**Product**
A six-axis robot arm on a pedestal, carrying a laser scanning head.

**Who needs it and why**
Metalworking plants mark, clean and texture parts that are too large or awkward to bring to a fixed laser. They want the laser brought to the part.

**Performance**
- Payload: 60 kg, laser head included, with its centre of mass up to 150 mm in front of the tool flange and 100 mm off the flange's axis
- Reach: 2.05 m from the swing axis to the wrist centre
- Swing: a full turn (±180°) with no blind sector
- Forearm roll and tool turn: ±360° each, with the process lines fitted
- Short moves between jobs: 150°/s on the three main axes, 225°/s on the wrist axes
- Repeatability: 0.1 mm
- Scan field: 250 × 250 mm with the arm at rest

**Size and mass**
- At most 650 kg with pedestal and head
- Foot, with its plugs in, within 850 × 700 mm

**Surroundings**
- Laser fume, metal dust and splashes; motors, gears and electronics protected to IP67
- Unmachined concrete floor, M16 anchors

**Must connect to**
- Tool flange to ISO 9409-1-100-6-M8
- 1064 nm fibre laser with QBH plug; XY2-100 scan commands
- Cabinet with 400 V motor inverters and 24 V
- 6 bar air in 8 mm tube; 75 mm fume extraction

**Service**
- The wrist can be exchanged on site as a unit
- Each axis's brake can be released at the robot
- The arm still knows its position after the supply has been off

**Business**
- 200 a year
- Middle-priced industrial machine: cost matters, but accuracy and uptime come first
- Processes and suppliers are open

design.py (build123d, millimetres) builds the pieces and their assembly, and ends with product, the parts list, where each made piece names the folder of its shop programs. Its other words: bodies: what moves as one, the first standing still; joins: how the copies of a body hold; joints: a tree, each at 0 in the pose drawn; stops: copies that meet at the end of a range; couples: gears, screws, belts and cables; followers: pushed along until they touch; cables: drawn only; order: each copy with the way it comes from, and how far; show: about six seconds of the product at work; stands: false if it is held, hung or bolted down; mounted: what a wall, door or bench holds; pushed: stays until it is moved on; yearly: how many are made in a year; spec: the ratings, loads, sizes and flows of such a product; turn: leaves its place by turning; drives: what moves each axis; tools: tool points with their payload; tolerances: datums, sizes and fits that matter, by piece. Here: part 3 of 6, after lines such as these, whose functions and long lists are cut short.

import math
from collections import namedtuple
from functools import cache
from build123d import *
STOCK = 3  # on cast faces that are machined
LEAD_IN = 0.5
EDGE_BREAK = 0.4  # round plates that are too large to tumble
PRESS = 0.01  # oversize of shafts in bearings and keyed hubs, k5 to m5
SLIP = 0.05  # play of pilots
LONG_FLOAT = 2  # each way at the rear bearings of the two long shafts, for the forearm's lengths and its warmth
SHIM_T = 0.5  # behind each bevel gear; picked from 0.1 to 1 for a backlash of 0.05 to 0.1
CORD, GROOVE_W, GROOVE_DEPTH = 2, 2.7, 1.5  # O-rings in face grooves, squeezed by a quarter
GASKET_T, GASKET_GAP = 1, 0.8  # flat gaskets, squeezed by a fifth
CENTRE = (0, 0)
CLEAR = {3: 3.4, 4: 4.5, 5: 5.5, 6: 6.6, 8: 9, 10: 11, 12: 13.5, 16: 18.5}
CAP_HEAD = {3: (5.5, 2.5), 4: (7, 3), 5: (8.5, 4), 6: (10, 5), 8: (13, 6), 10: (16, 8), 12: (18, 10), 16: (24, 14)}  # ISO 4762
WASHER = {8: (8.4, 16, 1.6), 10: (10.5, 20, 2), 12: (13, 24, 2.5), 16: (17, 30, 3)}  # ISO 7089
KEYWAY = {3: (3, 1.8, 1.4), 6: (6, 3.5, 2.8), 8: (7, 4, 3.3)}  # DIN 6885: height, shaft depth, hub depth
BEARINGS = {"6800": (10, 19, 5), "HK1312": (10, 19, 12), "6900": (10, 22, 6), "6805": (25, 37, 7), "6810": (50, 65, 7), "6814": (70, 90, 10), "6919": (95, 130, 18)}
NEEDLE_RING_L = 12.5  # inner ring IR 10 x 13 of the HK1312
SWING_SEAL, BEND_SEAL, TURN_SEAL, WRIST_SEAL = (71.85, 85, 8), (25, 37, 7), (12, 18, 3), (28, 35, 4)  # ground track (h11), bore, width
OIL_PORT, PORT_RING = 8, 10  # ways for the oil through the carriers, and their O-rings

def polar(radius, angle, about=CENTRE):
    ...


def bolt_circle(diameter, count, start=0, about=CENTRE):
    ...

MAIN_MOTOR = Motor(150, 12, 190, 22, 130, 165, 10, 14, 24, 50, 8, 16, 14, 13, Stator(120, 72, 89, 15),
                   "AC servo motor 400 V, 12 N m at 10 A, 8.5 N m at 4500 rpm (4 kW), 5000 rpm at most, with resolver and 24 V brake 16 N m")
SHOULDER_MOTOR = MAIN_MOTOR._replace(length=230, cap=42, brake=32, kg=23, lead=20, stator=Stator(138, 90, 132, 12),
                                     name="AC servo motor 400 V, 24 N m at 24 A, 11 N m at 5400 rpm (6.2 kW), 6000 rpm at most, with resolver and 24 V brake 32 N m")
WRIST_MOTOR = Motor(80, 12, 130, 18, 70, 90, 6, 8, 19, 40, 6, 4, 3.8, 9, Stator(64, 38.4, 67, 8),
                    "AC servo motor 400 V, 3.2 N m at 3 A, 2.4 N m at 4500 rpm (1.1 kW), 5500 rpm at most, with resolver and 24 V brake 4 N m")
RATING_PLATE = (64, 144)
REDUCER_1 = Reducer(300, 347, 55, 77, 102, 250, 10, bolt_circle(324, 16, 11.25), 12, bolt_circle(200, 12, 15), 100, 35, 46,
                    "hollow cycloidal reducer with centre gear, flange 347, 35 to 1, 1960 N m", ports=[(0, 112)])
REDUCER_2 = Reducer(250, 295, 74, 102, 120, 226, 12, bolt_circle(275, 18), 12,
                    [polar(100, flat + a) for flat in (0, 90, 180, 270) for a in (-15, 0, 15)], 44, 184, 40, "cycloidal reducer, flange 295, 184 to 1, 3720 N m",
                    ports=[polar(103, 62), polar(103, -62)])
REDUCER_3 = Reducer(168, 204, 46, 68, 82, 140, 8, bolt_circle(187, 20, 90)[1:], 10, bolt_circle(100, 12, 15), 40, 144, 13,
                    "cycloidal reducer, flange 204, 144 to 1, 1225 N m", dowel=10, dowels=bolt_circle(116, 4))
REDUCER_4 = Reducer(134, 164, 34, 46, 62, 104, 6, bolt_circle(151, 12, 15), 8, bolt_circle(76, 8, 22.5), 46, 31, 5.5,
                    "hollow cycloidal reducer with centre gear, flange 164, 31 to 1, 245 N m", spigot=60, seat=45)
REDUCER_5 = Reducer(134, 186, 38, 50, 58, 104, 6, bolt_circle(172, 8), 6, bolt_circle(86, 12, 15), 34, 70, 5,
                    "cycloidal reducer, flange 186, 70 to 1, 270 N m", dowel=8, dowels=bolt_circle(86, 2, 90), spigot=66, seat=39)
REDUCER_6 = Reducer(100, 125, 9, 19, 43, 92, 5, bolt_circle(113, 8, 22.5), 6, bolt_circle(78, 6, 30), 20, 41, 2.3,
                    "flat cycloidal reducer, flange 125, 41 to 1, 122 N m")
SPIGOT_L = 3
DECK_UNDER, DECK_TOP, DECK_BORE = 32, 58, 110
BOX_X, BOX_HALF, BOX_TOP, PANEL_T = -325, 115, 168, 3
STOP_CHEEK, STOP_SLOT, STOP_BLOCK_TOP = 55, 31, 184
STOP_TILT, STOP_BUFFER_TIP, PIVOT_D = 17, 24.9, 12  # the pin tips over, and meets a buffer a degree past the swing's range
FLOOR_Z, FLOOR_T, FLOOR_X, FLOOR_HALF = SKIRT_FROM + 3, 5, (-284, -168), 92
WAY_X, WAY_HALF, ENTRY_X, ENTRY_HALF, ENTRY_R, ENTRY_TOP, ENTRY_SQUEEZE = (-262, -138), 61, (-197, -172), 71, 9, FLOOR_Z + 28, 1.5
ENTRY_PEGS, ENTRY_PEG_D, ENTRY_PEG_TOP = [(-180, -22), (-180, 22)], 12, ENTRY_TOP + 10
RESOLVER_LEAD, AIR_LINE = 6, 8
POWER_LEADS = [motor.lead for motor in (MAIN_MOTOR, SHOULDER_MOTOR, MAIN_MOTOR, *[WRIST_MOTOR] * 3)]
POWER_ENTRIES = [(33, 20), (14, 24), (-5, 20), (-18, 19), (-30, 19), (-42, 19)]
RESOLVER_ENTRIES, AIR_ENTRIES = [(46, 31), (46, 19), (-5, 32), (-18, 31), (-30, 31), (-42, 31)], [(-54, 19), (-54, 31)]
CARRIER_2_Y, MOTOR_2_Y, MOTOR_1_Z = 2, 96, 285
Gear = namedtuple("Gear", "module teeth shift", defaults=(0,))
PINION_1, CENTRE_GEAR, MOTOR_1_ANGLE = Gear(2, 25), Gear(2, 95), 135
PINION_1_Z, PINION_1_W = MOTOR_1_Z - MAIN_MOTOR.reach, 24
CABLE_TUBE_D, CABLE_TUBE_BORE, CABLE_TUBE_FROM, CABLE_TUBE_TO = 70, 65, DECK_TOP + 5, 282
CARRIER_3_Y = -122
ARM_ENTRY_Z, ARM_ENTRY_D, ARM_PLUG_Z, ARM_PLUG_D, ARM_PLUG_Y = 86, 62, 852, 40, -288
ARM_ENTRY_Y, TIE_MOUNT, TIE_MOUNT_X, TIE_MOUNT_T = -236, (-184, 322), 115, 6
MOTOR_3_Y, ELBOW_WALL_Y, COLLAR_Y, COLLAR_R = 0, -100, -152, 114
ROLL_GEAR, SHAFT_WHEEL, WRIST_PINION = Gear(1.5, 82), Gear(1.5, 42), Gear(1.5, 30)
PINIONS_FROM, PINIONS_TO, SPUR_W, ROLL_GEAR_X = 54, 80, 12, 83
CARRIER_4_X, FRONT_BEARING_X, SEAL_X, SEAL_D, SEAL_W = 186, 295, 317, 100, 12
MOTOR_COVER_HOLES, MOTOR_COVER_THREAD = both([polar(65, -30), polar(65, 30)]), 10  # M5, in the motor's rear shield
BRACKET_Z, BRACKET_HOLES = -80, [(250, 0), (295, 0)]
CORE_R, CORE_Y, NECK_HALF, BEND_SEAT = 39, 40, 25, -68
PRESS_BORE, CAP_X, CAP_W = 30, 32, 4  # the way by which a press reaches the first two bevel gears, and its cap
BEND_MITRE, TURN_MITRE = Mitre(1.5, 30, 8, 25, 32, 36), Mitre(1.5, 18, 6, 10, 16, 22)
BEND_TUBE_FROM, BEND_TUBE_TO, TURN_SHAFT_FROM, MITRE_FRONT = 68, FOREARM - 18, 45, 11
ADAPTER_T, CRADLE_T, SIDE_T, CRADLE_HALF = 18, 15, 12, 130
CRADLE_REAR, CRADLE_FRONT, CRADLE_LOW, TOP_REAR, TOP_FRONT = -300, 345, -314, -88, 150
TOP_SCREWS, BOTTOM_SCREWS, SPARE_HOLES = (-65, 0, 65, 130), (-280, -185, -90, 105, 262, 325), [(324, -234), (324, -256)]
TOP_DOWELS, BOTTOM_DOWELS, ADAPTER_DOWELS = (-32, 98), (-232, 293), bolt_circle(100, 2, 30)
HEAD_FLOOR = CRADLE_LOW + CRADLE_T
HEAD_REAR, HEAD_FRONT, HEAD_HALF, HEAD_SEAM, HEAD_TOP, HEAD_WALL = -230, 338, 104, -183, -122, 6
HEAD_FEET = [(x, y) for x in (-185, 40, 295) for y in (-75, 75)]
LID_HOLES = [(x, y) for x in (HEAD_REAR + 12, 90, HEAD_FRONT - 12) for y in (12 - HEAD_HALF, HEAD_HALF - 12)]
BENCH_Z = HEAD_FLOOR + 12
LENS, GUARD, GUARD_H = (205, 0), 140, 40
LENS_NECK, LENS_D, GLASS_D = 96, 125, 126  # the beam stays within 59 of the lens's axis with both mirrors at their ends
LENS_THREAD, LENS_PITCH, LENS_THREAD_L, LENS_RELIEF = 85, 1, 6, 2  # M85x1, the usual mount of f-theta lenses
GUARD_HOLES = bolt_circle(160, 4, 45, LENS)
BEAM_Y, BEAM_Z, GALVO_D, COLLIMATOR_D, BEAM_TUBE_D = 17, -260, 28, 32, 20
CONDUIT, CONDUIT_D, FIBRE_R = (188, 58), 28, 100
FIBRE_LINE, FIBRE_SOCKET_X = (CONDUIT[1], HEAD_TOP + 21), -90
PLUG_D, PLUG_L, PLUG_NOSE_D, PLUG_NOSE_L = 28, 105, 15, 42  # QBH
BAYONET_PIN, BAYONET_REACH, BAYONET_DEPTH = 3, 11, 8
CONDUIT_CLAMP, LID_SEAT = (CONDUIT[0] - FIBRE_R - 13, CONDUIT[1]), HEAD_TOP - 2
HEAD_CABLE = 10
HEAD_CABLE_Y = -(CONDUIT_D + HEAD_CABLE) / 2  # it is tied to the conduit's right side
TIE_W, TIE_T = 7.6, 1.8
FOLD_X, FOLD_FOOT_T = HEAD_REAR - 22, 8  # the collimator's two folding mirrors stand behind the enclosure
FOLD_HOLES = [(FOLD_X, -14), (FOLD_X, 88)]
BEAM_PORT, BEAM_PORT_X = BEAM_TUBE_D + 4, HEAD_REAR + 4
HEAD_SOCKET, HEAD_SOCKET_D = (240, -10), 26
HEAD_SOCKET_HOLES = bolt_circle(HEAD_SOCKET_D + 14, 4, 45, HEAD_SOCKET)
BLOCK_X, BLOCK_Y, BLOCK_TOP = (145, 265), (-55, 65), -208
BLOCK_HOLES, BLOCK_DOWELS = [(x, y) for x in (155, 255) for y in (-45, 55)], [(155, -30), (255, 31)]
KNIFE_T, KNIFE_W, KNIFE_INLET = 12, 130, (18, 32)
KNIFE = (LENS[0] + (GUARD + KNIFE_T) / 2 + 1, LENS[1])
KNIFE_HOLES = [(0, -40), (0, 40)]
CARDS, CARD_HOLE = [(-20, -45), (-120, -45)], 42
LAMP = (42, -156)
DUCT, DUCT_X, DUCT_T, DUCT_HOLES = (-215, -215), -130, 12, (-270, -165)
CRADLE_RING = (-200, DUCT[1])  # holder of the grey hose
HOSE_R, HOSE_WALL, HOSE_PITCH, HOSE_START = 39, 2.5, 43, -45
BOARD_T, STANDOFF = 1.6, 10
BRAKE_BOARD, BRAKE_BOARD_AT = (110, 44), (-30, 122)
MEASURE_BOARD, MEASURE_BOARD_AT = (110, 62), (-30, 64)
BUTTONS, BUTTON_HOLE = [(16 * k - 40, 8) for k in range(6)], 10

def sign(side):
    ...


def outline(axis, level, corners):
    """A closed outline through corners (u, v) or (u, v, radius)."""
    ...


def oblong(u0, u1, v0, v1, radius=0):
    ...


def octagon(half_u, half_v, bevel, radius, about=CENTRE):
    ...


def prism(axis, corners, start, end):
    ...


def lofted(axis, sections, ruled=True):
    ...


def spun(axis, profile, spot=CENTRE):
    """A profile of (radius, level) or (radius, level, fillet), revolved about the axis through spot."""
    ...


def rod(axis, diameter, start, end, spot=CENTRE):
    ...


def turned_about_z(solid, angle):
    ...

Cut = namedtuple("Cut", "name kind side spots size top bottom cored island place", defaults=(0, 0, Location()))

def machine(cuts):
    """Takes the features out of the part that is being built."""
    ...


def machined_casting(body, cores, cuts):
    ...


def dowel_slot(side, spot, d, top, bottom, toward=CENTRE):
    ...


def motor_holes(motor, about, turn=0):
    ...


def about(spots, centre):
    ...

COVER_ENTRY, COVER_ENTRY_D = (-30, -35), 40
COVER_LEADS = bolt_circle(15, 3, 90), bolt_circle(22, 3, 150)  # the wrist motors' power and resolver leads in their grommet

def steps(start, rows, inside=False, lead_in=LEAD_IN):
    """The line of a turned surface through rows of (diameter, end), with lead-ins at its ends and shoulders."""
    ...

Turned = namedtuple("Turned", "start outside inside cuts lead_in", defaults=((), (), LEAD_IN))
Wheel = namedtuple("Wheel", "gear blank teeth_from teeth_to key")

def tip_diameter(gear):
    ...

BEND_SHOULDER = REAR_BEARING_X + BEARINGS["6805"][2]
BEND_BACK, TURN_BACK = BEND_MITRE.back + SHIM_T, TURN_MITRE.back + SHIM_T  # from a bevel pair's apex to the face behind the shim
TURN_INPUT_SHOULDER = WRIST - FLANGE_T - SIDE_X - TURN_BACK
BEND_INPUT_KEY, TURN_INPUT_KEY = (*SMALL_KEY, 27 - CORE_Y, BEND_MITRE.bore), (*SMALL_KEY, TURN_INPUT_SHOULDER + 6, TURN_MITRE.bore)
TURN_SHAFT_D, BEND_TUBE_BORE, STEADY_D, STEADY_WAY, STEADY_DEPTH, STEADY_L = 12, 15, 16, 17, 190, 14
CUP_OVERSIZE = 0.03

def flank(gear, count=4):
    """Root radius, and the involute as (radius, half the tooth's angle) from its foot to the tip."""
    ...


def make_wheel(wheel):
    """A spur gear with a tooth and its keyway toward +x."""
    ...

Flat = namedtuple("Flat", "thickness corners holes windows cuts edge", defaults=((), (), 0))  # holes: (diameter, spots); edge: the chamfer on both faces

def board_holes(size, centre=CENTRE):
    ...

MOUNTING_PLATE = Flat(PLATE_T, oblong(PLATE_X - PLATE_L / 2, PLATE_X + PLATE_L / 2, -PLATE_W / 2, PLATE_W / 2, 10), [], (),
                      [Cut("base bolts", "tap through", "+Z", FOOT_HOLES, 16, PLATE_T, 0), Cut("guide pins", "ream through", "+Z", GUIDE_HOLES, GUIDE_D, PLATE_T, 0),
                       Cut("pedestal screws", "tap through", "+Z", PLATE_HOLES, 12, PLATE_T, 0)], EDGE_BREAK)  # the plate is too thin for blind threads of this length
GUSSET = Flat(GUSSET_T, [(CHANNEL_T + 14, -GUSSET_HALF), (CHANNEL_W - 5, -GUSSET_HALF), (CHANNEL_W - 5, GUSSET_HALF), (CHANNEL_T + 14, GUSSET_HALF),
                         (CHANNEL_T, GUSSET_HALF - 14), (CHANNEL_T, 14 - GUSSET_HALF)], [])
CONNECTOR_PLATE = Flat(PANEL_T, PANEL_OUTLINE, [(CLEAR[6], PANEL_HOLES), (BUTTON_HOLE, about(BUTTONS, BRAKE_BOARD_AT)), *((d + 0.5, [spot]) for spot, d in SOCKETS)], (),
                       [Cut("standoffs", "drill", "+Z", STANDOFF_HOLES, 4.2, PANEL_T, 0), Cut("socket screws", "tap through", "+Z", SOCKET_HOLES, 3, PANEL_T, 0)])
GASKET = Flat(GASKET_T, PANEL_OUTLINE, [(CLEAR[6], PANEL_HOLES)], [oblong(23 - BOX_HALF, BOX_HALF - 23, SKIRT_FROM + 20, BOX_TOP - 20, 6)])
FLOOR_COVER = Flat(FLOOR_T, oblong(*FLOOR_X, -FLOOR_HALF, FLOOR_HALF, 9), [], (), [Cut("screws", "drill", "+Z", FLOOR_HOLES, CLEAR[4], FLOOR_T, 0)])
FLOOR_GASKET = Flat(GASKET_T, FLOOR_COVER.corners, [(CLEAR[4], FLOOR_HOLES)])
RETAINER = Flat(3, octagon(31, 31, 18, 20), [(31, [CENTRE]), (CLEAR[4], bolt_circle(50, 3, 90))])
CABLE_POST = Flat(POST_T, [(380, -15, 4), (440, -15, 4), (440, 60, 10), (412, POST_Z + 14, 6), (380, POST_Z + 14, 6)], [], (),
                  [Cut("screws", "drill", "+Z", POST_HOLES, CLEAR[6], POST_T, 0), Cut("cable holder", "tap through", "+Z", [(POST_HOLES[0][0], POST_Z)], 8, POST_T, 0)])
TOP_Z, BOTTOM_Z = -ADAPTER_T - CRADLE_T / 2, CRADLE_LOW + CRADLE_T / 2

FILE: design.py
SIDE_SCREWS = [(x, TOP_Z) for x in TOP_SCREWS] + [(x, BOTTOM_Z) for x in BOTTOM_SCREWS]
SIDE_DOWELS = [(x, TOP_Z) for x in TOP_DOWELS] + [(x, BOTTOM_Z) for x in BOTTOM_DOWELS]
DUCT_SCREWS = [(DUCT_X - DUCT_T / 2, z) for z in DUCT_HOLES]
SIDE_PLATE = Flat(SIDE_T, [(CRADLE_REAR, CRADLE_LOW - 3, 3), (CRADLE_FRONT, CRADLE_LOW - 3, 3), (CRADLE_FRONT, -80, 3), (212, -44, 20), (TOP_FRONT + 2, -15, 20),
                           (TOP_REAR, -15, 3), (-172, -126, 10), (CRADLE_REAR, -150, 6)], [],
                  [[(44, -254, 6), (133, -254, 6), (137, -290, 6), (240, -290, 6), (240, -254, 6), (253, -254, 6), (253, -120, 6), (188, -104, 20), (44, -114, 6)],
                   [(-112, -254, 6), (-12, -254, 6), (-12, -116, 6), (-88, -116, 6), (-112, -146, 6)]],
                  [Cut("screws", "drill", "+Z", [*SIDE_SCREWS, *DUCT_SCREWS, *SPARE_HOLES], CLEAR[6], SIDE_T, 0), Cut("dowels", "ream through", "+Z", SIDE_DOWELS, 6, SIDE_T, 0),
                   Cut("hose holder", "tap through", "+Z", [CRADLE_RING], 8, SIDE_T, 0)], EDGE_BREAK)
INSIDE_HALF = CRADLE_HALF - SIDE_T
TOOL_HOLES, TOOL_DOWELS = bolt_circle(100, 6, 90), [(v, u) for u, v in ADAPTER_DOWELS]


def edge_holes(screws, dowels):
    return [Cut(name, kind, side, [(x, CRADLE_T / 2) for x in places], 6, sign(side) * INSIDE_HALF, sign(side) * (INSIDE_HALF - depth))
            for name, kind, places, depth in (("side screws", "tap", screws, 15), ("side dowels", "ream", dowels, 13)) for side in ("-Y", "+Y")]


TOP_PLATE = Flat(CRADLE_T, oblong(TOP_REAR, TOP_FRONT, -INSIDE_HALF, INSIDE_HALF), [], (),
                 [Cut("tool screws", "drill", "+Z", TOOL_HOLES, CLEAR[8], CRADLE_T, 0), Cut("dowels", "ream through", "+Z", TOOL_DOWELS, 8, CRADLE_T, 0), *edge_holes(TOP_SCREWS, TOP_DOWELS)], EDGE_BREAK)
BOTTOM_PLATE = Flat(CRADLE_T, oblong(CRADLE_REAR, CRADLE_FRONT, -INSIDE_HALF, INSIDE_HALF), [(LENS_NECK + 2, [LENS])], (),
                    [Cut("feet of the head", "drill", "+Z", HEAD_FEET, CLEAR[6], CRADLE_T, 0), Cut("lens guard", "tap through", "+Z", GUARD_HOLES, 6, CRADLE_T, 0),
                     Cut("air knife", "tap through", "+Z", about(KNIFE_HOLES, KNIFE), 4, CRADLE_T, 0), Cut("dowels of the scanner", "ream through", "+Z", BLOCK_DOWELS, 8, CRADLE_T, 0),
                     Cut("foot of the collimator", "tap through", "+Z", FOLD_HOLES, 6, CRADLE_T, 0), *edge_holes(BOTTOM_SCREWS, BOTTOM_DOWELS)], EDGE_BREAK)
DRUM_HOLES = bolt_circle(100, 4, 45, DUCT)
DUCT_PLATE = Flat(DUCT_T, [(-312, -298, 40), (-CRADLE_HALF, -298), (-CRADLE_HALF, -138), (-312, -138, 40)], [(76, [DUCT])], (),
                  [Cut("screws of the hose adapter", "drill", "+Z", DRUM_HOLES, CLEAR[5], DUCT_T, 0),
                   Cut("side screws", "tap", "+X", [(z, DUCT_T / 2) for z in DUCT_HOLES], 6, -CRADLE_HALF, -CRADLE_HALF - 15)])


def flat_face(plate):
    with BuildSketch() as face:
        add(Face(outline("Z", 0, plate.corners)))
        for window in plate.windows:
            add(Face(outline("Z", 0, window)), mode=Mode.SUBTRACT)
        for diameter, spots in plate.holes:
            with Locations(*spots):
                Circle(diameter / 2, mode=Mode.SUBTRACT)
    return face.sketch


def make_flat(plate):
    with BuildPart() as flat:
        extrude(flat_face(plate), plate.thickness, dir=(0, 0, 1))
        if plate.edge:
            chamfer(flat.faces().filter_by(Plane.XY).edges(), plate.edge)
        machine(plate.cuts)
    return flat.part


def make_mounting_plate():
    return make_flat(MOUNTING_PLATE)


def make_gusset():
    return make_flat(GUSSET)


def make_connector_plate():
    return make_flat(CONNECTOR_PLATE)


def make_gasket():
    return make_flat(GASKET)


def make_floor_cover():
    return make_flat(FLOOR_COVER)


def make_floor_gasket():
    return make_flat(FLOOR_GASKET)


def make_retainer():
    return make_flat(RETAINER)


def make_cable_post():
    return make_flat(CABLE_POST)


def make_side_plate():
    return make_flat(SIDE_PLATE)


def make_top_plate():
    return make_flat(TOP_PLATE)


def make_bottom_plate():
    return make_flat(BOTTOM_PLATE)


def make_duct_plate():
    return make_flat(DUCT_PLATE)


BRACKET_T, BRACKET_X, BRACKET_Y, BRACKET_DROP, BRACKET_REACH = 5, (228, 316), -72, 112, 20
BRACKET_TIES, TIE_D = [(245, -48), (245, -66), (300, -48), (300, -66)], 8


def make_cable_bracket():
    """An angle whose upper face lies on z = 0."""
    with BuildPart() as bracket:
        t = BRACKET_T
        add(prism("X", [(BRACKET_REACH, 0), (BRACKET_Y, 0, 2 * t), (BRACKET_Y, -BRACKET_DROP), (BRACKET_Y + t, -BRACKET_DROP), (BRACKET_Y + t, -t, t), (BRACKET_REACH, -t)], *BRACKET_X))
        with Locations(*BRACKET_HOLES):
            Hole(CLEAR[6] / 2)
        with BuildSketch(Plane.XZ):
            with Locations(*BRACKET_TIES):
                Circle(TIE_D / 2)
        extrude(amount=-BRACKET_Y, mode=Mode.SUBTRACT)
    return bracket.part


# ---- Laser head ----
def head_section(inset):
    return oblong(HEAD_REAR + inset, HEAD_FRONT - inset, inset - HEAD_HALF, HEAD_HALF - inset, max(12 - inset, 4))


def head_skin(rim, back):
    return lofted("Z", [(rim, head_section(0)), (back, head_section(abs(back - rim) / 45))])


def head_room(rim, floor):
    """The inside of one half of the enclosure, open at rim, with a boss for each screw."""
    lean, out = abs(floor - rim) / 40, math.copysign(1, rim - floor)
    with BuildPart() as room:
        add(lofted("Z", [(z, head_section(HEAD_WALL + k)) for z, k in ((rim + 25 * out, 1), (rim, 0), (floor + 3 * out, lean), (floor, lean + 3))]))
        for x, y in LID_HOLES:
            u, v = x + math.copysign(10, x) * (abs(x) > 100), y + math.copysign(10, y)
            add(lofted("Z", [(z, oblong(u - h, u + h, v - h, v + h, 7)) for z, h in ((rim + 26 * out, 18), (rim, 17), (floor - out, 17 + lean))]), mode=Mode.SUBTRACT)
    return room.part


def head_housing_body():
    return head_skin(HEAD_SEAM + STOCK, HEAD_FLOOR - STOCK)


def head_housing_cores():
    return [head_room(HEAD_SEAM + STOCK, BENCH_Z + 2)]


def head_lid_body():
    return head_skin(HEAD_SEAM - STOCK, HEAD_TOP)


def head_lid_cores():
    boss = spun("Z", [(0, LID_SEAT - 12), (9, LID_SEAT - 12), (12, HEAD_TOP), (0, HEAD_TOP)], CONDUIT_CLAMP)
    return [head_room(HEAD_SEAM - STOCK, HEAD_TOP - 8) - boss]


def gasket_window():
    """The inside of the enclosure's rim, round its screw bosses."""
    y, boss, rear, front = HEAD_HALF - HEAD_WALL, HEAD_HALF - 19, HEAD_REAR + 19, HEAD_FRONT - 19
    half = [(HEAD_FRONT - HEAD_WALL, boss), (front, boss), (front, y), (107, y), (107, boss), (73, boss), (73, y), (rear, y), (rear, boss), (HEAD_REAR + HEAD_WALL, boss)]
    return [(u, v, 5) for u, v in half] + [(u, -v, 5) for u, v in half[::-1]]


HEAD_GASKET = Flat(GASKET_T, head_section(0), [(CLEAR[5], LID_HOLES)], [gasket_window()])
HEAD_RIM = HEAD_SEAM - GASKET_GAP


def make_head_gasket():
    return make_flat(HEAD_GASKET)


CARD_HOLES = [(x + a * CARD_HOLE, y) for x, y in CARDS for a in (-1, 1)]
HEAD_HOUSING_CUTS = [
    Cut("underside", "face", "-Z", [(54, 0)], (216, 580, 90), HEAD_FLOOR - STOCK, HEAD_FLOOR),
    Cut("feet", "tap through", "-Z", HEAD_FEET, 6, HEAD_FLOOR, BENCH_Z + 2),
    Cut("way of the lens", "pocket", "-Z", [LENS], LENS_NECK + 2, HEAD_FLOOR, BENCH_Z + 3),
    Cut("heads of the block screws", "spot", "-Z", BLOCK_HOLES, 10, HEAD_FLOOR, HEAD_FLOOR + 6),
    Cut("block screws", "drill", "-Z", BLOCK_HOLES, CLEAR[5], HEAD_FLOOR + 6, BENCH_Z + 2),
    Cut("dowels of the scanner", "ream through", "-Z", BLOCK_DOWELS, 8, HEAD_FLOOR, BENCH_Z + 2),
    Cut("screws of the cards", "tap through", "-Z", CARD_HOLES, 4, HEAD_FLOOR, BENCH_Z + 2),
    Cut("rim", "face", "+Z", [(54, 0)], (216, 580, 90), HEAD_SEAM + STOCK, HEAD_RIM),
    Cut("lid screws", "tap", "+Z", LID_HOLES, 5, HEAD_RIM, HEAD_SEAM - 12),
    Cut("seat of the scanner block", "pocket", "+Z", [(LENS[0], 5)], (134, 134, 0), BENCH_Z + 2, BENCH_Z),
    Cut("seat of the driver cards", "pocket", "+Z", [(-70, -45)], (210, 64, 0), BENCH_Z + 2, BENCH_Z),
    Cut("seat of the beam tube's grommet", "spot", "-X", [(BEAM_Y, BEAM_Z)], BEAM_PORT + 12, HEAD_REAR, BEAM_PORT_X),
    Cut("way of the beam tube", "drill", "-X", [(BEAM_Y, BEAM_Z)], BEAM_PORT, BEAM_PORT_X, HEAD_REAR + HEAD_WALL + 3),
]
HEAD_LID_CUTS = [
    Cut("rim", "face", "-Z", [(54, 0)], (216, 580, 90), HEAD_SEAM - STOCK, HEAD_SEAM),
    Cut("screw heads", "spot", "+Z", LID_HOLES, 10, HEAD_TOP, HEAD_SEAM + 40),
    Cut("screws", "drill", "-Z", LID_HOLES, CLEAR[5], HEAD_SEAM, HEAD_SEAM + 41),
    Cut("seat of the conduit fitting", "spot", "+Z", [CONDUIT_CLAMP], 26, HEAD_TOP + 1, LID_SEAT),
    Cut("conduit fitting", "tap through", "+Z", [CONDUIT_CLAMP], 8, LID_SEAT, LID_SEAT - 12),
    Cut("seat of the socket", "pocket", "+Z", [HEAD_SOCKET], 54, HEAD_TOP + 4, LID_SEAT),
    Cut("socket", "spot", "+Z", [HEAD_SOCKET], HEAD_SOCKET_D + 0.5, LID_SEAT, HEAD_TOP - 9),
    Cut("socket screws", "tap through", "+Z", HEAD_SOCKET_HOLES, 3, LID_SEAT, HEAD_TOP - 8),
    Cut("seat of the lamp", "spot", "-Y", [LAMP], 28, -HEAD_HALF - 1, 1.5 - HEAD_HALF),
    Cut("lamp", "plug", "-Y", [LAMP], 16, 1.5 - HEAD_HALF, 9 - HEAD_HALF),
]


def make_head_housing():
    return machined_casting(head_housing_body(), head_housing_cores(), HEAD_HOUSING_CUTS)


def make_head_lid():
    return machined_casting(head_lid_body(), head_lid_cores(), HEAD_LID_CUTS)


GALVO_REACH, GALVO_CIRCLE, GALVO_TAIL = BLOCK_TOP - BEAM_Z, 38, 22
SCANNER_BLOCK_CUTS = [
    Cut("mouth for the lens", "pocket", "-Z", [LENS], LENS_THREAD - 2 * LENS_PITCH, BENCH_Z, BENCH_Z + 11),
    Cut("room of the mirrors", "pocket", "-Z", [(LENS[0], BEAM_Y / 2)], 64, BENCH_Z, BEAM_Z + 22),
    Cut("block screws", "tap", "-Z", BLOCK_HOLES, 5, BENCH_Z, BENCH_Z + 12),
    Cut("dowels", "ream", "-Z", BLOCK_DOWELS, 8, BENCH_Z, BENCH_Z + 14),
    Cut("first galvanometer", "seat", "+Z", [(LENS[0], BEAM_Y)], GALVO_D, BLOCK_TOP, BEAM_Z + 21),
    Cut("its screws", "tap", "+Z", bolt_circle(GALVO_CIRCLE, 2, 0, (LENS[0], BEAM_Y)), 4, BLOCK_TOP, BLOCK_TOP - 10),
    Cut("flange of the second galvanometer", "pocket", "+X", [(0, BEAM_Z)], 50, BLOCK_X[1], LENS[0] + GALVO_REACH),
    Cut("second galvanometer", "seat", "+X", [(0, BEAM_Z)], GALVO_D, LENS[0] + GALVO_REACH, LENS[0] + 17),
    Cut("its screws", "tap", "+X", bolt_circle(GALVO_CIRCLE, 2, 0, (0, BEAM_Z)), 4, LENS[0] + GALVO_REACH, LENS[0] + GALVO_REACH - 10),
    Cut("beam tube", "seat", "-X", [(BEAM_Y, BEAM_Z)], BEAM_TUBE_D, BLOCK_X[0], BLOCK_X[0] + 17),
    Cut("way of the beam", "spot", "-X", [(BEAM_Y, BEAM_Z)], BEAM_TUBE_D - 4, BLOCK_X[0] + 17, LENS[0] - 20),
]


def make_scanner_block():
    with BuildPart() as block:
        add(prism("Z", oblong(*BLOCK_X, *BLOCK_Y), BENCH_Z, BLOCK_TOP))
        machine(SCANNER_BLOCK_CUTS)
        end = BENCH_Z + LENS_THREAD_L
        add([rod("Z", LENS_THREAD, BENCH_Z, end, LENS), rod("Z", LENS_THREAD + 1, end, end + LENS_RELIEF, LENS)], mode=Mode.SUBTRACT)
    return block.part

# The guard carries only the cover glass: it comes down by its four screws, and the lens stays screwed in the scanner block
GLASS_Z, GLASS_T, GLASS_CORD, GLASS_GAP = CRADLE_LOW - 31, 3, 3.5, 2.8
LENS_GUARD_CUTS = [
    Cut("cover glass", "seat", "+Z", [LENS], GLASS_D + 0.2, CRADLE_LOW, GLASS_Z),
    Cut("mouth", "pocket", "-Z", [LENS], GLASS_D + 6, CRADLE_LOW - GUARD_H, GLASS_Z - 2),
    Cut("way of the beam", "pocket", "-Z", [LENS], GLASS_D - 4, GLASS_Z - 2, GLASS_Z + 1),
    Cut("screw heads", "spot", "-Z", GUARD_HOLES, 11, CRADLE_LOW - GUARD_H, CRADLE_LOW - 23),
    Cut("screws", "drill", "+Z", GUARD_HOLES, CLEAR[6], CRADLE_LOW, CRADLE_LOW - 24),
]
GUARD_OUTLINE = oblong(LENS[0] - GUARD / 2, LENS[0] + GUARD / 2, -GUARD / 2, GUARD / 2)


def make_lens_guard():
    with BuildPart() as guard:
        add(prism("Z", GUARD_OUTLINE, CRADLE_LOW - GUARD_H, CRADLE_LOW))
        machine(LENS_GUARD_CUTS)
    return guard.part


# ---- Boards ----
def make_board(size):
    with BuildPart() as board:
        with BuildSketch():
            Rectangle(*size)
            with Locations(*board_holes(size)):
                Circle(1.6, mode=Mode.SUBTRACT)
        extrude(amount=BOARD_T)
    return board.part


def make_brake_board():
    return make_board(BRAKE_BOARD)


def make_measurement_board():
    return make_board(MEASURE_BOARD)


# ---- Bought parts ----
def make_round(profile):
    with BuildPart() as part:
        with BuildSketch(Plane.XZ):
            add(Face(outline("Z", 0, profile)))
        revolve(axis=Axis.Z)
    return part.part


def with_hexagon(profile, across, depth):
    with BuildPart() as screw:
        add(make_round(profile))
        with BuildSketch(Plane.XY.offset(profile[-1][1])):
            RegularPolygon(across / 2, 6, major_radius=False)
        extrude(amount=-depth, mode=Mode.SUBTRACT)
    return screw.part


@cache
def make_cap_screw(d, length):
    head, across = CAP_HEAD[d]
    return with_hexagon([(0, -length), (d / 2 - 0.4, -length), (d / 2, 0.4 - length), (d / 2, 0), (head / 2, 0), (head / 2, 0.9 * d), (head / 2 - d / 12, d), (0, d)], across, 0.55 * d)


def make_washer(d):
    bore, outside, thickness = WASHER[d]
    return make_round(oblong(bore / 2, outside / 2, 0, thickness))


def make_dowel(d, length):
    return make_round([(0, 0), (0.4 * d, 0), (d / 2, d / 10), (d / 2, length - d / 10), (0.4 * d, length), (0, length)])


def make_oil_plug():
    return with_hexagon([(0, -12), (5, -12), (6, -11), (6, 0), (8.5, 0), (8.5, 3), (0, 3)], 6, 7)


def make_grease_plug():
    return with_hexagon([(0, -8), (3.4, -8), (4, -7.4), (4, 0), (0, 0)], 4, 4)


def make_set_screw():
    return with_hexagon([(0, -5), (1.9, -5), (2.5, -4.4), (2.5, 0), (0, 0)], 2.5, 2)


def make_jam_nut():
    with BuildPart() as nut:
        with BuildSketch():
            RegularPolygon(6.5, 6, major_radius=False)
        extrude(amount=4)
        Hole(4)
    return nut.part


def make_pivot_screw():
    return with_hexagon([(0, -16), (5, -16), (5, 0), (PIVOT_D / 2, 0), (PIVOT_D / 2, 25), (9, 25), (9, 34), (0, 34)], 6, 5)


def key_bar(width, length, middle, diameter, rounded=False):
    floor = diameter / 2 - KEYWAY[width][1]
    return prism("X", oblong(-width / 2, width / 2, middle - length / 2, middle + length / 2, (width / 2 - 0.01) * rounded), floor, floor + KEYWAY[width][0])


def make_key(width, length):
    with BuildPart() as key:
        add(key_bar(width, length, 0, 2 * KEYWAY[width][1]))
    return key.part


def ring_split(kind):
    bore, outside, width = BEARINGS[kind]
    return bore / 2 + 0.16 * (outside - bore)


def make_inner_ring(kind):
    bore, width = BEARINGS[kind][0], NEEDLE_RING_L if kind == "HK1312" else BEARINGS[kind][2]
    return make_round([(bore / 2, 0, 0.4), (ring_split(kind), 0), (ring_split(kind), width), (bore / 2, width, 0.4)])


def make_outer_ring(kind):
    bore, outside, width = BEARINGS[kind]
    split, land = ring_split(kind) + 0.03, outside / 2 - 0.13 * (outside - bore)
    return make_round([(split, 0.3), (land, 0.3), (land, 0), (outside / 2, 0, 0.4), (outside / 2, width, 0.4), (land, width), (land, width - 0.3), (split, width - 0.3)])


def make_lip_seal():
    r = SEAL_D / 2
    return make_round([(r + 2, 0), (65, 0), (65, SEAL_W), (62, SEAL_W), (62, 3), (r + 5, 3), (r + 4, 9), (r, 9), (r, 7)])


def make_shaft_seal(shaft, bore, width):
    """Its back on z = 0, and its lip toward the oil."""
    r, wall = shaft / 2, (bore - shaft) / 8
    return make_round([(r + wall, 0), (bore / 2, 0), (bore / 2, width), (bore / 2 - wall, width), (bore / 2 - wall, width / 4), (r + 2 * wall, width / 4),
                       (r + 1.5 * wall, 0.8 * width), (r, 0.8 * width), (r, 0.6 * width)])


def make_o_ring(inside):
    """In its groove, the sealed face on z = 0."""
    with BuildPart() as ring:
        with Locations((0, 0, GROOVE_DEPTH / 2)):
            Torus((inside + CORD) / 2, CORD / 2)
    return ring.part


def ring_groove(inside, level):
    r = (inside + CORD) / 2
    return spun("Z", oblong(r - GROOVE_W / 2, r + GROOVE_W / 2, level, level + GROOVE_DEPTH))


MAIN_RING, WRIST_RING, SWING_RING = MAIN_MOTOR.pilot + 2, WRIST_MOTOR.pilot + 2, REDUCER_1.body + 2


def make_mitre_gear(mitre):
    """A ground bevel gear of a matched 1 to 1 pair: apex at the origin, hub toward +z, a tooth and the keyway toward +x."""
    m, cone = mitre.module, mitre.module * mitre.teeth / math.sqrt(2)
    inner, virtual = 1 - mitre.face / cone, Gear(m, mitre.teeth * math.sqrt(2))
    at = lambda scale, height: (scale * (cone + height) / math.sqrt(2), scale * (cone - height) / math.sqrt(2))
    root, line = flank(virtual, 3)
    side = [(r, 180 / virtual.teeth - a + 0.1) for r, a in line]
    side = [(root, side[0][1]), *side, (side[-1][0] + m, side[-1][1] * 1.1)]
    across = [polar(r, a) for r, a in side] + [polar(r, -a) for r, a in side[::-1]]
    gap = Solid.make_loft([Wire.make_polygon([(at(k, u - cone)[0], k * v, at(k, u - cone)[1]) for u, v in across]) for k in (inner - 0.02, 1.02)], True)
    front, heel = at(inner, -1.7 * m), at(1, -2 * m)
    with BuildPart() as gear:
        add(make_round([(mitre.bore / 2, front[1]), front, at(inner, m), at(1, m), heel, (mitre.hub / 2, heel[1]), (mitre.hub / 2, mitre.back), (mitre.bore / 2, mitre.back)]))
        add([turned_about_z(gap, 360 * (k + 0.5) / mitre.teeth) for k in range(mitre.teeth)], mode=Mode.SUBTRACT)
        add(prism("Z", oblong(0, mitre.bore / 2 + KEYWAY[3][2], -1.5, 1.5), 0, mitre.back), mode=Mode.SUBTRACT)
    return gear.part


# Motors stand on z = 0
def motor_levels(motor):
    """Radius of the room, and the levels at which stator, brake, rear shield and resolver begin."""
    return motor.stator.outside / 2, motor.flange, motor.flange + motor.stator.stack + 2 * motor.stator.head, motor.length - 6, motor.length


def motor_sockets(motor):
    """Mouths of the power and the resolver socket, and the way they look."""
    if motor is WRIST_MOTOR:
        return [(0, y, motor.length + motor.cap + 6) for y in (-13, 13)], (0, 0, 1)
    return [(-motor.square / 2 - 12, y, motor.length - 22) for y in (-20, 20)], (-1, 0, 0)


def make_motor_case(motor):
    half, (room, stator, brake, shield, resolver) = motor.square / 2, motor_levels(motor)
    head = CAP_HEAD[motor.screw][0]
    with BuildPart() as case:
        add(prism("Z", octagon(half, half, 0.6 * motor.corner, 4), 0, motor.flange))
        add(prism("Z", octagon(half, half, 2 * motor.corner, 6), motor.flange, motor.length))
        add([rod("Z", head + 2, motor.flange, motor.length, spot) for spot in motor_holes(motor, CENTRE)], mode=Mode.SUBTRACT)
        with BuildSketch(Plane.XY.offset(motor.flange + 12), Plane.XY.offset(motor.length - 42)):  # joints of the end shields
            Rectangle(motor.square + 2, motor.square + 2)
            Rectangle(motor.square - 2, motor.square - 2, mode=Mode.SUBTRACT)
        extrude(amount=1.5, mode=Mode.SUBTRACT)
        if motor is not WRIST_MOTOR:
            with BuildSketch(Plane.XY.offset(motor.flange + 13)):  # flutes of the stator's case
                with PolarLocations(half, 4):
                    with GridLocations(0, half, 1, 2):
                        Circle(2.5)
            extrude(amount=motor.length - motor.flange - 54, mode=Mode.SUBTRACT)
        if motor is SHOULDER_MOTOR:  # the rating plate and its four screws
            with BuildSketch(Plane.YZ.offset(half)):
                with Locations((0, motor.length / 2)):
                    RectangleRounded(*RATING_PLATE, 4)
            extrude(amount=2)
            add([spun("X", [(0, half), (4, half), (4, half + 4.5, 2), (0, half + 4.5)], (a * (RATING_PLATE[0] / 2 - 6), motor.length / 2 + b * (RATING_PLATE[1] / 2 - 6)))
                 for a in (-1, 1) for b in (-1, 1)])
        if motor is MAIN_MOTOR:
            add([rod("Z", 5, motor.length - MOTOR_COVER_THREAD, motor.length, spot) for spot in MOTOR_COVER_HOLES], mode=Mode.SUBTRACT)
        add(spun("Z", [(0, motor.length), (0.72 * half, motor.length), (0.68 * half, motor.length + motor.cap, 5), (0, motor.length + motor.cap)]))
        add(rod("Z", motor.pilot - SLIP, -3, 0))
        add(ring_groove(WRIST_RING if motor is WRIST_MOTOR else MAIN_RING, 0), mode=Mode.SUBTRACT)
        mouths, way = motor_sockets(motor)
        add([Solid.make_cylinder(motor.square / 11, 12 if way[0] else 7, Plane(mouth, z_dir=-Vector(way))) for mouth in mouths])
        add([rod("Z", CLEAR[motor.screw], 0, motor.flange, spot) for spot in motor_holes(motor, CENTRE)], mode=Mode.SUBTRACT)
        r, top = motor.shaft / 2 + 0.04, motor.length + motor.cap - 3
        add(spun("Z", [(0, -3), (r, -3), (r, stator), (room, stator), (room, shield), (r, shield), (r, resolver), (0.55 * half, resolver), (0.55 * half, top), (0, top)]), mode=Mode.SUBTRACT)
    return case.part


def make_motor_stator(motor):
    room, stator, brake, shield, resolver = motor_levels(motor)
    bore, head = motor.stator.bore / 2, motor.stator.head
    inner, outer = bore + 0.05 * room, 0.93 * room
    return make_round([(bore, stator + head), (inner, stator + head), (inner, stator + 1, 3), (outer, stator + 1, 3), (outer, stator + head), (room, stator + head),
                       (room, brake - head), (outer, brake - head), (outer, brake - 1, 3), (inner, brake - 1, 3), (inner, brake - head), (bore, brake - head)])


def motor_key(motor):
    return key_bar(motor.key, 20, 12 - motor.reach, motor.shaft, True)


def make_motor_rotor(motor):
    (room, stator, brake, shield, resolver), r, head, magnets = motor_levels(motor), motor.shaft / 2, motor.stator.head, motor.stator.bore / 2 - 0.7
    with BuildPart() as rotor:
        add(make_round([(0, -motor.reach), (r - 1, -motor.reach), (r + PRESS / 2, 1 - motor.reach), (r + PRESS / 2, stator + 0.1), (r + 3, stator + 0.1), (r + 3, stator + head), (magnets, stator + head),
                        (magnets, brake - head), (r + 3, brake - head), (r + 3, shield - 0.1), (r, shield - 0.1), (r, resolver + 13), (0, resolver + 13)]))
        add(motor_key(motor))
    return rotor.part


def make_motor_brake(motor):
    room, stator, brake, shield, resolver = motor_levels(motor)
    return make_round([(motor.shaft / 2 + 3.5, brake + 2), (0.85 * room, brake + 2), (0.85 * room, brake + 10), (room, brake + 10), (room, shield), (motor.shaft / 2 + 3.5, shield)])


def make_resolver(motor):
    return make_round(oblong(motor.shaft / 2 + 0.5, 0.275 * motor.square, motor.length, motor.length + 13))


# Reducers stand with the carrier's face on z = 0. Their cranks and discs are left out
def carrier_line(unit, play):
    """The carrier's outside, which its two main bearings hold in the case."""
    r, top = unit.carrier / 2 - SLIP / 2 + play, unit.length - 8
    return [(r, 0), (r, 8 - play), (r + 2, 8 - play), (r + 2, top - 6 + play), (r, top - 6 + play), (r, top + play)]


def make_reducer_case(unit):
    r, rim = unit.body / 2 - SLIP / 2, unit.flange_d / 2
    with BuildPart() as case:
        add(make_round([(0, 5), (r - 1, 5), (r, 6), (r, unit.flange_from), (rim, unit.flange_from), (rim, unit.flange_to), (r, unit.flange_to), (r, unit.length - 1), (r - 1, unit.length), (0, unit.length)]))
        line = carrier_line(unit, 0.05)
        add(spun("Z", [(0, 0), *line, (0, line[-1][1])]), mode=Mode.SUBTRACT)
        if unit is REDUCER_4:  # open to the oil of the gear room
            add(rod("Z", unit.carrier - 2, line[-1][1] - 1, unit.length), mode=Mode.SUBTRACT)
        if unit in (REDUCER_1, REDUCER_6):
            Hole(unit.bore / 2)
        if unit is REDUCER_1:
            add([rod("Z", 30, line[-1][1] - 1, unit.length, spot) for spot in bolt_circle(unit.carrier - 34, 12)], mode=Mode.SUBTRACT)  # ways for the oil
            add(ring_groove(SWING_RING, unit.flange_to - GROOVE_DEPTH), mode=Mode.SUBTRACT)
        if unit is REDUCER_5:  # open beside a bridge, for the carrier's screws
            add(rod("Z", unit.carrier - 2, line[-1][1] - 1, unit.length) - turned_about_z(prism("Z", oblong(-r, r, -4, 4), 0, unit.length), 15), mode=Mode.SUBTRACT)
        add([rod("Z", CLEAR[unit.case_screw], unit.flange_from, unit.flange_to, spot) for spot in unit.case_holes], mode=Mode.SUBTRACT)
    return case.part


def input_line(unit, play):
    r, top = unit.bore / 2 - 0.05 + play, unit.length - 8
    return [(r, 5 - play), (r, top - 20 - play), (r + 4, top - 20 - play), (r + 4, top - 8 + play), (r, top - 8 + play), (r, top - 1 + play)]


def carrier_depth(unit):
    return 2 * unit.carrier_screw + 3


def make_reducer_carrier(unit):
    line, bore = carrier_line(unit, 0), input_line(unit, 0.05)
    with BuildPart() as carrier:
        add(make_round([(unit.bore / 2, 0), *line, (unit.bore / 2, line[-1][1]), *bore[-2:0:-1]]))
        if unit.seat:
            add(spun("Z", [(unit.bore / 2, 0), (unit.bore / 2, -SPIGOT_L), *steps(-SPIGOT_L, [(unit.spigot - SLIP, 0), (unit.carrier, 1)])[:3]]))
            with Locations(*[(u, v, unit.length) for u, v in unit.carrier_holes]):
                CounterBoreHole(CLEAR[unit.carrier_screw] / 2, CAP_HEAD[unit.carrier_screw][0] / 2 + 0.5, unit.length - unit.seat)
        else:
            add([rod("Z", unit.carrier_screw, 0, carrier_depth(unit), spot) for spot in unit.carrier_holes], mode=Mode.SUBTRACT)
        machine([dowel_slot("-Z", spot, unit.dowel, 0, 1.6 * unit.dowel) for spot in unit.dowels])
        for spot in unit.ports:
            add([rod("Z", OIL_PORT, 0, unit.length, spot), ring_groove(PORT_RING, 0).moved(Pos(*spot))], mode=Mode.SUBTRACT)
        if unit in (REDUCER_2, REDUCER_3):
            add(ring_groove(MAIN_RING, 0), mode=Mode.SUBTRACT)
        if unit is REDUCER_6:
            add(rod("Z", 30, 0, 4), mode=Mode.SUBTRACT)
    return carrier.part


def make_reducer_input(unit):
    line = input_line(unit, 0)
    with BuildPart() as shaft:
        add(make_round([(0, line[0][1]), *line, (0, line[-1][1])]))
        if unit is REDUCER_1:
            level = PINION_1_Z + 2 - DECK_TOP
            add(rod("Z", unit.bore - 0.1, line[-1][1], level))
            add(make_wheel(Wheel(CENTRE_GEAR, Turned(level, [(tip_diameter(CENTRE_GEAR), level + 20)]), level, level + 20, 0)))
            Hole(SWING_SEAL[1] / 2)
            add(rod("Z", BEARINGS["6814"][1], 0, CABLE_TUBE_FROM - DECK_TOP + BEARINGS["6814"][2]), mode=Mode.SUBTRACT)
        elif unit is REDUCER_4:
            level = CARRIER_4_X - ROLL_GEAR_X - SPUR_W
            add(rod("Z", unit.bore - 0.1, line[-1][1], level))
            add(make_wheel(Wheel(ROLL_GEAR, Turned(level, [(tip_diameter(ROLL_GEAR), level + SPUR_W)]), level, level + SPUR_W, 0)))
            Hole(16.5)
            add(rod("Z", BEND_SEAL[1], CARRIER_4_X - BEND_SHOULDER - LONG_FLOAT, level + SPUR_W), mode=Mode.SUBTRACT)
            add([rod("Z", 15, level, level + SPUR_W, spot) for spot in unit.carrier_holes], mode=Mode.SUBTRACT)  # ways to the carrier's screws
        elif unit is REDUCER_5:
            add([rod("Z", 30, BEND_BACK - CORE_Y, 5), rod("Z", BEND_MITRE.bore + PRESS, 19 - CORE_Y, 0)])
            add(key_bar(*BEND_INPUT_KEY), mode=Mode.SUBTRACT)
        elif unit is REDUCER_6:
            add([rod("Z", 14, line[-1][1], TURN_INPUT_SHOULDER), rod("Z", TURN_MITRE.bore + PRESS, TURN_INPUT_SHOULDER, TURN_INPUT_SHOULDER + TURN_BACK - MITRE_FRONT)])
            add(key_bar(*TURN_INPUT_KEY), mode=Mode.SUBTRACT)
        else:
            tip = input_socket(unit)
            add(rod("Z", unit.bore - 2, tip - 36, 5))
            add([rod("Z", MAIN_MOTOR.shaft + 0.03, tip - 36, tip + 1), prism("Z", oblong(0, MAIN_MOTOR.shaft / 2 + KEYWAY[8][2], -4, 4), tip - 36, tip)], mode=Mode.SUBTRACT)
    return shaft.part


def input_socket(unit):
    """Where the motor's shaft ends, from the carrier's face."""
    return MAIN_MOTOR.reach - (MOTOR_2_Y - CARRIER_2_Y if unit is REDUCER_2 else MOTOR_3_Y - CARRIER_3_Y)


def make_damper(damper):
    r, stud = damper.d / 2, damper.stud / 2
    return make_round([(0, -damper.stud_length), (stud, -damper.stud_length), (stud, 0), (r, 0), (r, damper.length, 4), (0, damper.length)])


def make_steady_bush():
    """As sold: its seat closes the cup, and leaves 0.02 of play. Cup, needles and lips are one ring."""
    return make_round(oblong((TURN_SHAFT_D + SLIP) / 2, (STEADY_D + CUP_OVERSIZE) / 2, 0, STEADY_L, 0.6))


def make_shim(mitre):
    return make_round(oblong((mitre.bore + 0.1) / 2, mitre.hub / 2, 0, SHIM_T))


def make_sealing_cap():
    r = PRESS_BORE / 2
    return make_round([(0, CAP_W - 1.5), (r - 1.5, CAP_W - 1.5), (r - 1.5, 0), (r, 0), (r, CAP_W, 0.5), (0, CAP_W)])


def make_stop_buffer():
    tip, wall = STOP_BUFFER_TIP - STOP_CHEEK, STOP_SLOT - STOP_CHEEK
    return with_hexagon([(0, tip), (8.5, tip), (8.5, wall), (10, wall), (10, 0), (17, 0), (17, 9, 4), (0, 9)], 10, 6)


def make_tie_mount():
    with BuildPart() as mount:
        add(prism("Z", oblong(-25, 25, -25, 25, 4), 0, TIE_MOUNT_T))
        add([prism("Z", oblong(-25, 25, v - 4, v + 4), 0, 2.5) for v in (-14, 14)], mode=Mode.SUBTRACT)
        Hole(CLEAR[6] / 2)
    return mount.part


def make_air_union():
    return make_round([(3, -20), (8, -20), (8, 0), (10.5, 0), (10.5, 5), (7, 5), (7, 16), (3, 16)])


EARTH_BARREL = (0, 10, 18)  # its mouth


def make_earth_lug():
    with BuildPart() as lug:
        add([rod("Z", 12, 0, 1), prism("Z", oblong(-3.5, 3.5, 0, 7.5), 0, 1), prism("Z", oblong(-3.5, 3.5, 6.5, 7.5), 0, 10), rod("Z", 8, 8, EARTH_BARREL[2], EARTH_BARREL)])
        add(rod("Z", 6.4, 0, 1), mode=Mode.SUBTRACT)
    return lug.part


HOLDER_H, HOLDER_BORE = 32, 44
RING_H, RING_BORE = 50, 72  # of the grey hose


def make_cable_holder(bore, height):
    """A ring along x on a foot with an M8 stud."""
    with BuildPart() as holder:
        add(spun("X", oblong(bore / 2, bore / 2 + 6, -13, 13, 2), (0, height)))
        add([rod("Z", 24, 0, height - bore / 2 - 2), rod("Z", 8, -12, 0)])
        add(prism("X", oblong(-7, 7, height + bore / 2 + 3, height + bore / 2 + 14, 2), -9, 9))
    return holder.part


def make_cable_tie():
    """Along x, pulled tight round the conduit and the head cable."""
    r, grip = CONDUIT_D / 2, 0.2
    with BuildPart() as tie:
        with BuildSketch(Plane.YZ):
            for grow, mode in ((TIE_T - grip, Mode.ADD), (-grip, Mode.SUBTRACT)):
                lean = math.degrees(math.asin((r - HEAD_CABLE / 2) / -HEAD_CABLE_Y))
                Circle(r + grow, mode=mode)
                with Locations((HEAD_CABLE_Y, 0)):
                    Circle(HEAD_CABLE / 2 + grow, mode=mode)
                Polygon(polar(r + grow, -90 - lean), polar(r + grow, 90 + lean), *(polar(HEAD_CABLE / 2 + grow, a, (HEAD_CABLE_Y, 0)) for a in (90 + lean, -90 - lean)), align=None, mode=mode)
            with Locations((0, r + 4)):
                Rectangle(10, 7)
        extrude(amount=TIE_W / 2, both=True)
    return tie.part


def make_arm_plug():
    r = ARM_PLUG_D / 2
    return make_round([(0, 0), (r - 3, 0), (r - 3, -8), (r + 0.15, -8), (r + 0.15, 0), (r + 3, 0), (r + 2, 3), (0, 4)])


def make_grommet(hole, length=8, grip=0):
    r, bore = hole / 2, hole / 2 - 2 - grip
    return make_round([(bore, -length), (r + 0.15, -length), (r + 0.15, 0), (r + 5, 0), (r + 5, 4, 2), (bore, 4, 1.5)])


def make_lead_grommet():
    """Split, with a tight hole for each lead."""
    r = COVER_ENTRY_D / 2
    with BuildPart() as grommet:
        add(make_round([(0, -8), (r + 0.3, -8), (r + 0.3, 0), (r + 5, 0), (r + 5, 4, 2), (0, 4)]))
        for d, spots in zip((WRIST_MOTOR.lead, RESOLVER_LEAD), COVER_LEADS):
            with Locations(*[(u, -v) for u, v in spots]):
                Hole(d / 2)
    return grommet.part


def make_harness_seal():
    """As it lies in the base, drawn at its free height. It is slit to each hole."""
    with BuildPart() as seal:
        add(prism("Z", oblong(*ENTRY_X, -ENTRY_HALF, ENTRY_HALF, ENTRY_R), FLOOR_Z, ENTRY_TOP + ENTRY_SQUEEZE))
        add([rod("Z", ENTRY_PEG_D, ENTRY_TOP, ENTRY_PEG_TOP, spot) for spot in ENTRY_PEGS])
        add([rod("X", d, *ENTRY_X, spot) for d, spot in zip(POWER_LEADS + [RESOLVER_LEAD] * 6 + [AIR_LINE] * 2, POWER_ENTRIES + RESOLVER_ENTRIES + AIR_ENTRIES)], mode=Mode.SUBTRACT)
    return seal.part


def make_button_boot():
    """A closed cap whose groove grips the plate; the plate's outside lies on z = 0."""
    r, back = BUTTON_HOLE / 2, -PANEL_T
    return make_round([(0, 0.3), (r - 1.2, 0.3), (r - 1.2, back - 1.5), (r, back - 1.5), (r + 0.7, back), (r + 0.2, back), (r + 0.2, 0), (r + 2, 0), (r + 2, 1.2, 0.8), (0, 1.2)])


def make_socket(d):
    """A flanged panel socket with its plug."""
    with BuildPart() as socket:
        add(prism("Z", oblong(-d / 2 - 6, d / 2 + 6, -d / 2 - 6, d / 2 + 6, 4), 0, 3))
        add(make_round([(0, -16), (d / 2, -16), (d / 2, 14), (d / 2 + 3, 14), (d / 2 + 3, 34), (d / 2, 34), (d / 2, 54), (d / 3, 67), (0, 67)]))
        with Locations(*bolt_circle(d + 14, 4, 45)):
            Hole(CLEAR[3] / 2)
    return socket.part


def make_standoff():
    return make_round(oblong(1.5, 2.1, 0, STANDOFF + 2))


def make_button():
    with BuildPart() as button:
        add([prism("Z", oblong(-6, 6, -6, 6), 0, 4), rod("Z", 7, 4, 12)])
    return button.part


CELL_D, CELL_L, CELL_Z = 14.5, 25, 9  # size 1/2 AA


def make_battery():
    return make_round(oblong(0, CELL_D / 2, -CELL_L / 2, CELL_L / 2))


def make_cell_holder():
    """A trough along x with a contact at each end; two fingers reach past the cell's middle."""
    with BuildPart() as holder:
        add(prism("Z", oblong(-17, 17, -8.25, 8.25), 0, CELL_Z + 3))
        add(rod("X", CELL_D, -CELL_L / 2, CELL_L / 2, (0, CELL_Z)), mode=Mode.SUBTRACT)
        add([prism("Z", oblong(x, x + 7.5, -9, 9), 2.5, 20) for x in (-CELL_L / 2, CELL_L / 2 - 7.5)], mode=Mode.SUBTRACT)
        add(prism("Z", oblong(-6, 6, -CELL_D / 2, CELL_D / 2), 1.75, CELL_Z), mode=Mode.SUBTRACT)
    return holder.part


def make_galvanometer():
    with BuildPart() as galvo:
        add(make_round([(2.04, -34), (GALVO_D / 2 - 0.02, -34), (GALVO_D / 2 - 0.02, 0), (24, 0), (24, 4), (GALVO_D / 2, 4), (GALVO_D / 2, GALVO_TAIL), (0, GALVO_TAIL),
                        (0, 12), (5.04, 12), (5.04, -28), (2.04, -28)]))
        with Locations(*bolt_circle(GALVO_CIRCLE, 2)):
            Hole(CLEAR[4] / 2)
    return galvo.part


def make_scan_mirror():
    with BuildPart() as mirror:
        add(make_round([(0, 9 - GALVO_REACH), (2, 9 - GALVO_REACH), (2, -27.9), (5, -27.9), (5, 11.9), (0, 11.9)]))
        add(prism("Y", octagon(9, 12, 3, 1, (0, -GALVO_REACH)), -1, 1))
    return mirror.part


def make_collimator():
    """As it lies in the head: the beam runs back from the fibre's socket, down over two mirrors, and forward through a tube that is piloted in the scanner block."""
    (y, z), r, mouth, tube = FIBRE_LINE, COLLIMATOR_D / 2, FIBRE_SOCKET_X, (BEAM_TUBE_D - SLIP) / 2
    rear, front, end, bore = FOLD_X - r, FOLD_X + r, BLOCK_X[0] + 15, PLUG_NOSE_D / 2
    with BuildPart() as collimator:
        add(prism("X", [(BEAM_Y - r, HEAD_FLOOR), (y + r, HEAD_FLOOR), (y + r, z + r, 8), (y - r, z + r, 8), (BEAM_Y - r, BEAM_Z + r)], rear, front))
        add(prism("Y", [(rear, z - r + 6), (front - 6, z + r), (rear, z + r)], 0, y + r), mode=Mode.SUBTRACT)  # back of the upper mirror
        add(prism("Z", oblong(rear, front, FOLD_HOLES[0][1] - 10, FOLD_HOLES[1][1] + 10, 4), HEAD_FLOOR, HEAD_FLOOR + FOLD_FOOT_T))
        add(spun("X", [(0, front), (r - 1, front), (r - 1, mouth - 25), (r + 1, mouth - 25), (r + 1, mouth, 1), (bore + LEAD_IN, mouth), (bore, mouth - LEAD_IN),
                       (bore, mouth - PLUG_NOSE_L - 2), (0, mouth - PLUG_NOSE_L - 2)], FIBRE_LINE))
        add(spun("X", [(0, front), (tube, front), (tube, end - LEAD_IN), (tube - LEAD_IN, end), (tube - 2, end), (tube - 2, end - 5), (0, end - 5)], (BEAM_Y, BEAM_Z)))
        half, lock, reach = (BAYONET_PIN + SLIP) / 2, mouth - BAYONET_DEPTH, BAYONET_REACH + 0.5
        add(rod("X", 2 * reach + 1, lock - half, lock + half, FIBRE_LINE), mode=Mode.SUBTRACT)  # the bayonet's groove and slots
        add(prism("X", oblong(y - half - 0.5, y + half + 0.5, z - reach, z + reach), lock, mouth), mode=Mode.SUBTRACT)
        add([rod("Z", CLEAR[6], HEAD_FLOOR, HEAD_FLOOR + FOLD_FOOT_T, spot) for spot in FOLD_HOLES], mode=Mode.SUBTRACT)
    return collimator.part


def make_fibre_plug():
    """Its shoulder on z = 0; a quarter turn locks its two pins. The interlock's contact rings and the locking ring's detent are left out."""
    nose, r = PLUG_NOSE_D / 2, PLUG_D / 2
    with BuildPart() as plug:
        add(make_round([(0, -PLUG_NOSE_L), (nose - 1, -PLUG_NOSE_L), (nose, 2 - PLUG_NOSE_L), (nose, 0), (r, 0), (r, PLUG_L, 1), (0, PLUG_L)]))
        add(rod("X", BAYONET_PIN, -BAYONET_REACH, BAYONET_REACH, (0, -BAYONET_DEPTH)))
    return plug.part


def make_lens():
    """Its shoulder, which seats on the scanner block, lies on z = 0."""
    r, neck, thread, top, rim = LENS_D / 2, LENS_NECK / 2, LENS_THREAD / 2, CRADLE_LOW - 2 - BENCH_Z, GLASS_Z + GLASS_T + GLASS_GAP - BENCH_Z
    return make_round([(0, rim + 2), (r - 3, rim + 6), (r - 3, rim), (r, rim), (r, top), (neck, top), (neck, 0), (thread, 0), (thread, LENS_THREAD_L - LEAD_IN),
                       (thread - LEAD_IN, LENS_THREAD_L), (thread - 6, LENS_THREAD_L), (thread - 6, -7), (0, -11)])


def make_cover_glass():
    return make_round(oblong(0, GLASS_D / 2, 0, GLASS_T))


def make_glass_seal():
    with BuildPart() as ring:
        Torus((GLASS_D - GLASS_CORD) / 2, GLASS_CORD / 2)
    return ring.part


def make_driver_card():
    with BuildPart() as card:
        add([prism("Z", oblong(-CARD_HOLE - 5, CARD_HOLE + 5, -25, 25, 3), 0, 4), prism("Z", oblong(-37, 37, -25, 25), 4, 28)])
        with Locations((-CARD_HOLE, 0), (CARD_HOLE, 0)):
            Hole(CLEAR[4] / 2)
    return card.part


def make_emission_lamp():
    return make_round([(0, -24), (8, -24), (8, 0), (13, 0), (13, 9, 6), (0, 9)])


def make_air_knife():
    """A bar across the whole window, whose slit blows under the guard toward -x; the air enters a block at its right end. Its inside is left out."""
    t, half, low = KNIFE_T / 2, KNIFE_W / 2, -GUARD_H - 4
    with BuildPart() as knife:
        add(prism("Y", [(-t, 0), (-t, low), (t, low, 4), (t, 0)], -half, half))
        add(prism("Y", [(0, 0), (0, low), (t + KNIFE_INLET[0], low, 4), (t + KNIFE_INLET[0], 0)], -half, KNIFE_INLET[1] - half))
        add(prism("Y", oblong(-t, 2 - t, low + 1.5, low + 2), 2 - half, half - 2), mode=Mode.SUBTRACT)
        add([hole for spot in KNIFE_HOLES for hole in (rod("Z", CLEAR[4], -23, 0, spot), rod("Z", 7.5, low, -23, spot))], mode=Mode.SUBTRACT)
    return knife.part


def arc_point(centre, radius, level):
    return math.sqrt(radius ** 2 - (level - centre) ** 2), level


HOSE_LIP, HOSE_TAIL = 4.2, -11
HOSE_GRIP = 0.02  # each ball is sold some 0.25 tight in its socket, so that the hose stays as it is bent; drawn sprung


def hose_socket(centre, neck):
    """Outside and inside of a socket, as arcs from the neck to the lip and back."""
    levels = (neck, (neck + centre + HOSE_LIP) / 2, centre + HOSE_LIP)
    return [arc_point(centre, HOSE_R + HOSE_WALL, z) for z in levels], [arc_point(centre, HOSE_R, z) for z in (*levels[:0:-1], neck + 1)]


def hose_ball(neck):
    levels = (HOSE_TAIL, 0, neck)
    return [arc_point(0, HOSE_R + HOSE_GRIP, z) for z in levels], [arc_point(0, HOSE_R - HOSE_WALL, z) for z in levels[::-1]]


def revolved_runs(runs):
    """Revolves a section of arcs (three points) and single corners, joined by lines."""
    with BuildPart() as part:
        with BuildSketch(Plane.XZ):
            with BuildLine():
                for run, following in zip(runs, runs[1:] + runs[:1]):
                    if len(run) == 3:
                        ThreePointArc(*run)
                    Line(run[-1], following[0])
            make_face()
        revolve(axis=Axis.Z)
    return part.part


def make_hose_segment():
    (ball_out, ball_in), (socket_out, socket_in) = hose_ball(19), hose_socket(HOSE_PITCH, 20.5)
    return revolved_runs([ball_out, socket_out, socket_in, ball_in])


NOZZLE_L = 165


def make_nozzle():
    ball_out, ball_in = hose_ball(19)
    return revolved_runs([ball_out, [(33, 30)], [(17, NOZZLE_L)], [(15, NOZZLE_L)], [(30.5, 30)], ball_in])


def make_hose_adapter():
    """A drum on z = 0 with a spigot below it and the hose's first socket above."""
    centre = HOSE_START - DUCT_X
    socket_out, socket_in = hose_socket(centre, centre - 20)
    with BuildPart() as drum:
        add(revolved_runs([*([p] for p in ((33, -50), (37, -50), (37.9, -46), (37.5, -45), (37.5, 0), (60, 0), (60, 8), (57, 10), (57, 52), (60, 54), (60, 60), (44, 60), (44, centre - 13))),
                           [arc_point(centre, HOSE_R + HOSE_WALL, centre - 13), *socket_out[1:]], socket_in]))
        add([rod("Z", 5, 0, 12, spot) for spot in bolt_circle(100, 4, 45)], mode=Mode.SUBTRACT)
    return drum.part


def make_hose_clip(bore, wall):
    return make_round(oblong(bore / 2, bore / 2 + wall, 0, 10, wall / 5))


def make_worm_clip():
    with BuildPart() as clip:
        add([make_round(oblong(40.3, 41.1, 0, 9)), rod("X", 9, -11, 11, (-45.2, 4.5))])
    return clip.part


ELBOW_RUN, ELBOW_R, ELBOW_BEND = 55, 130, 45
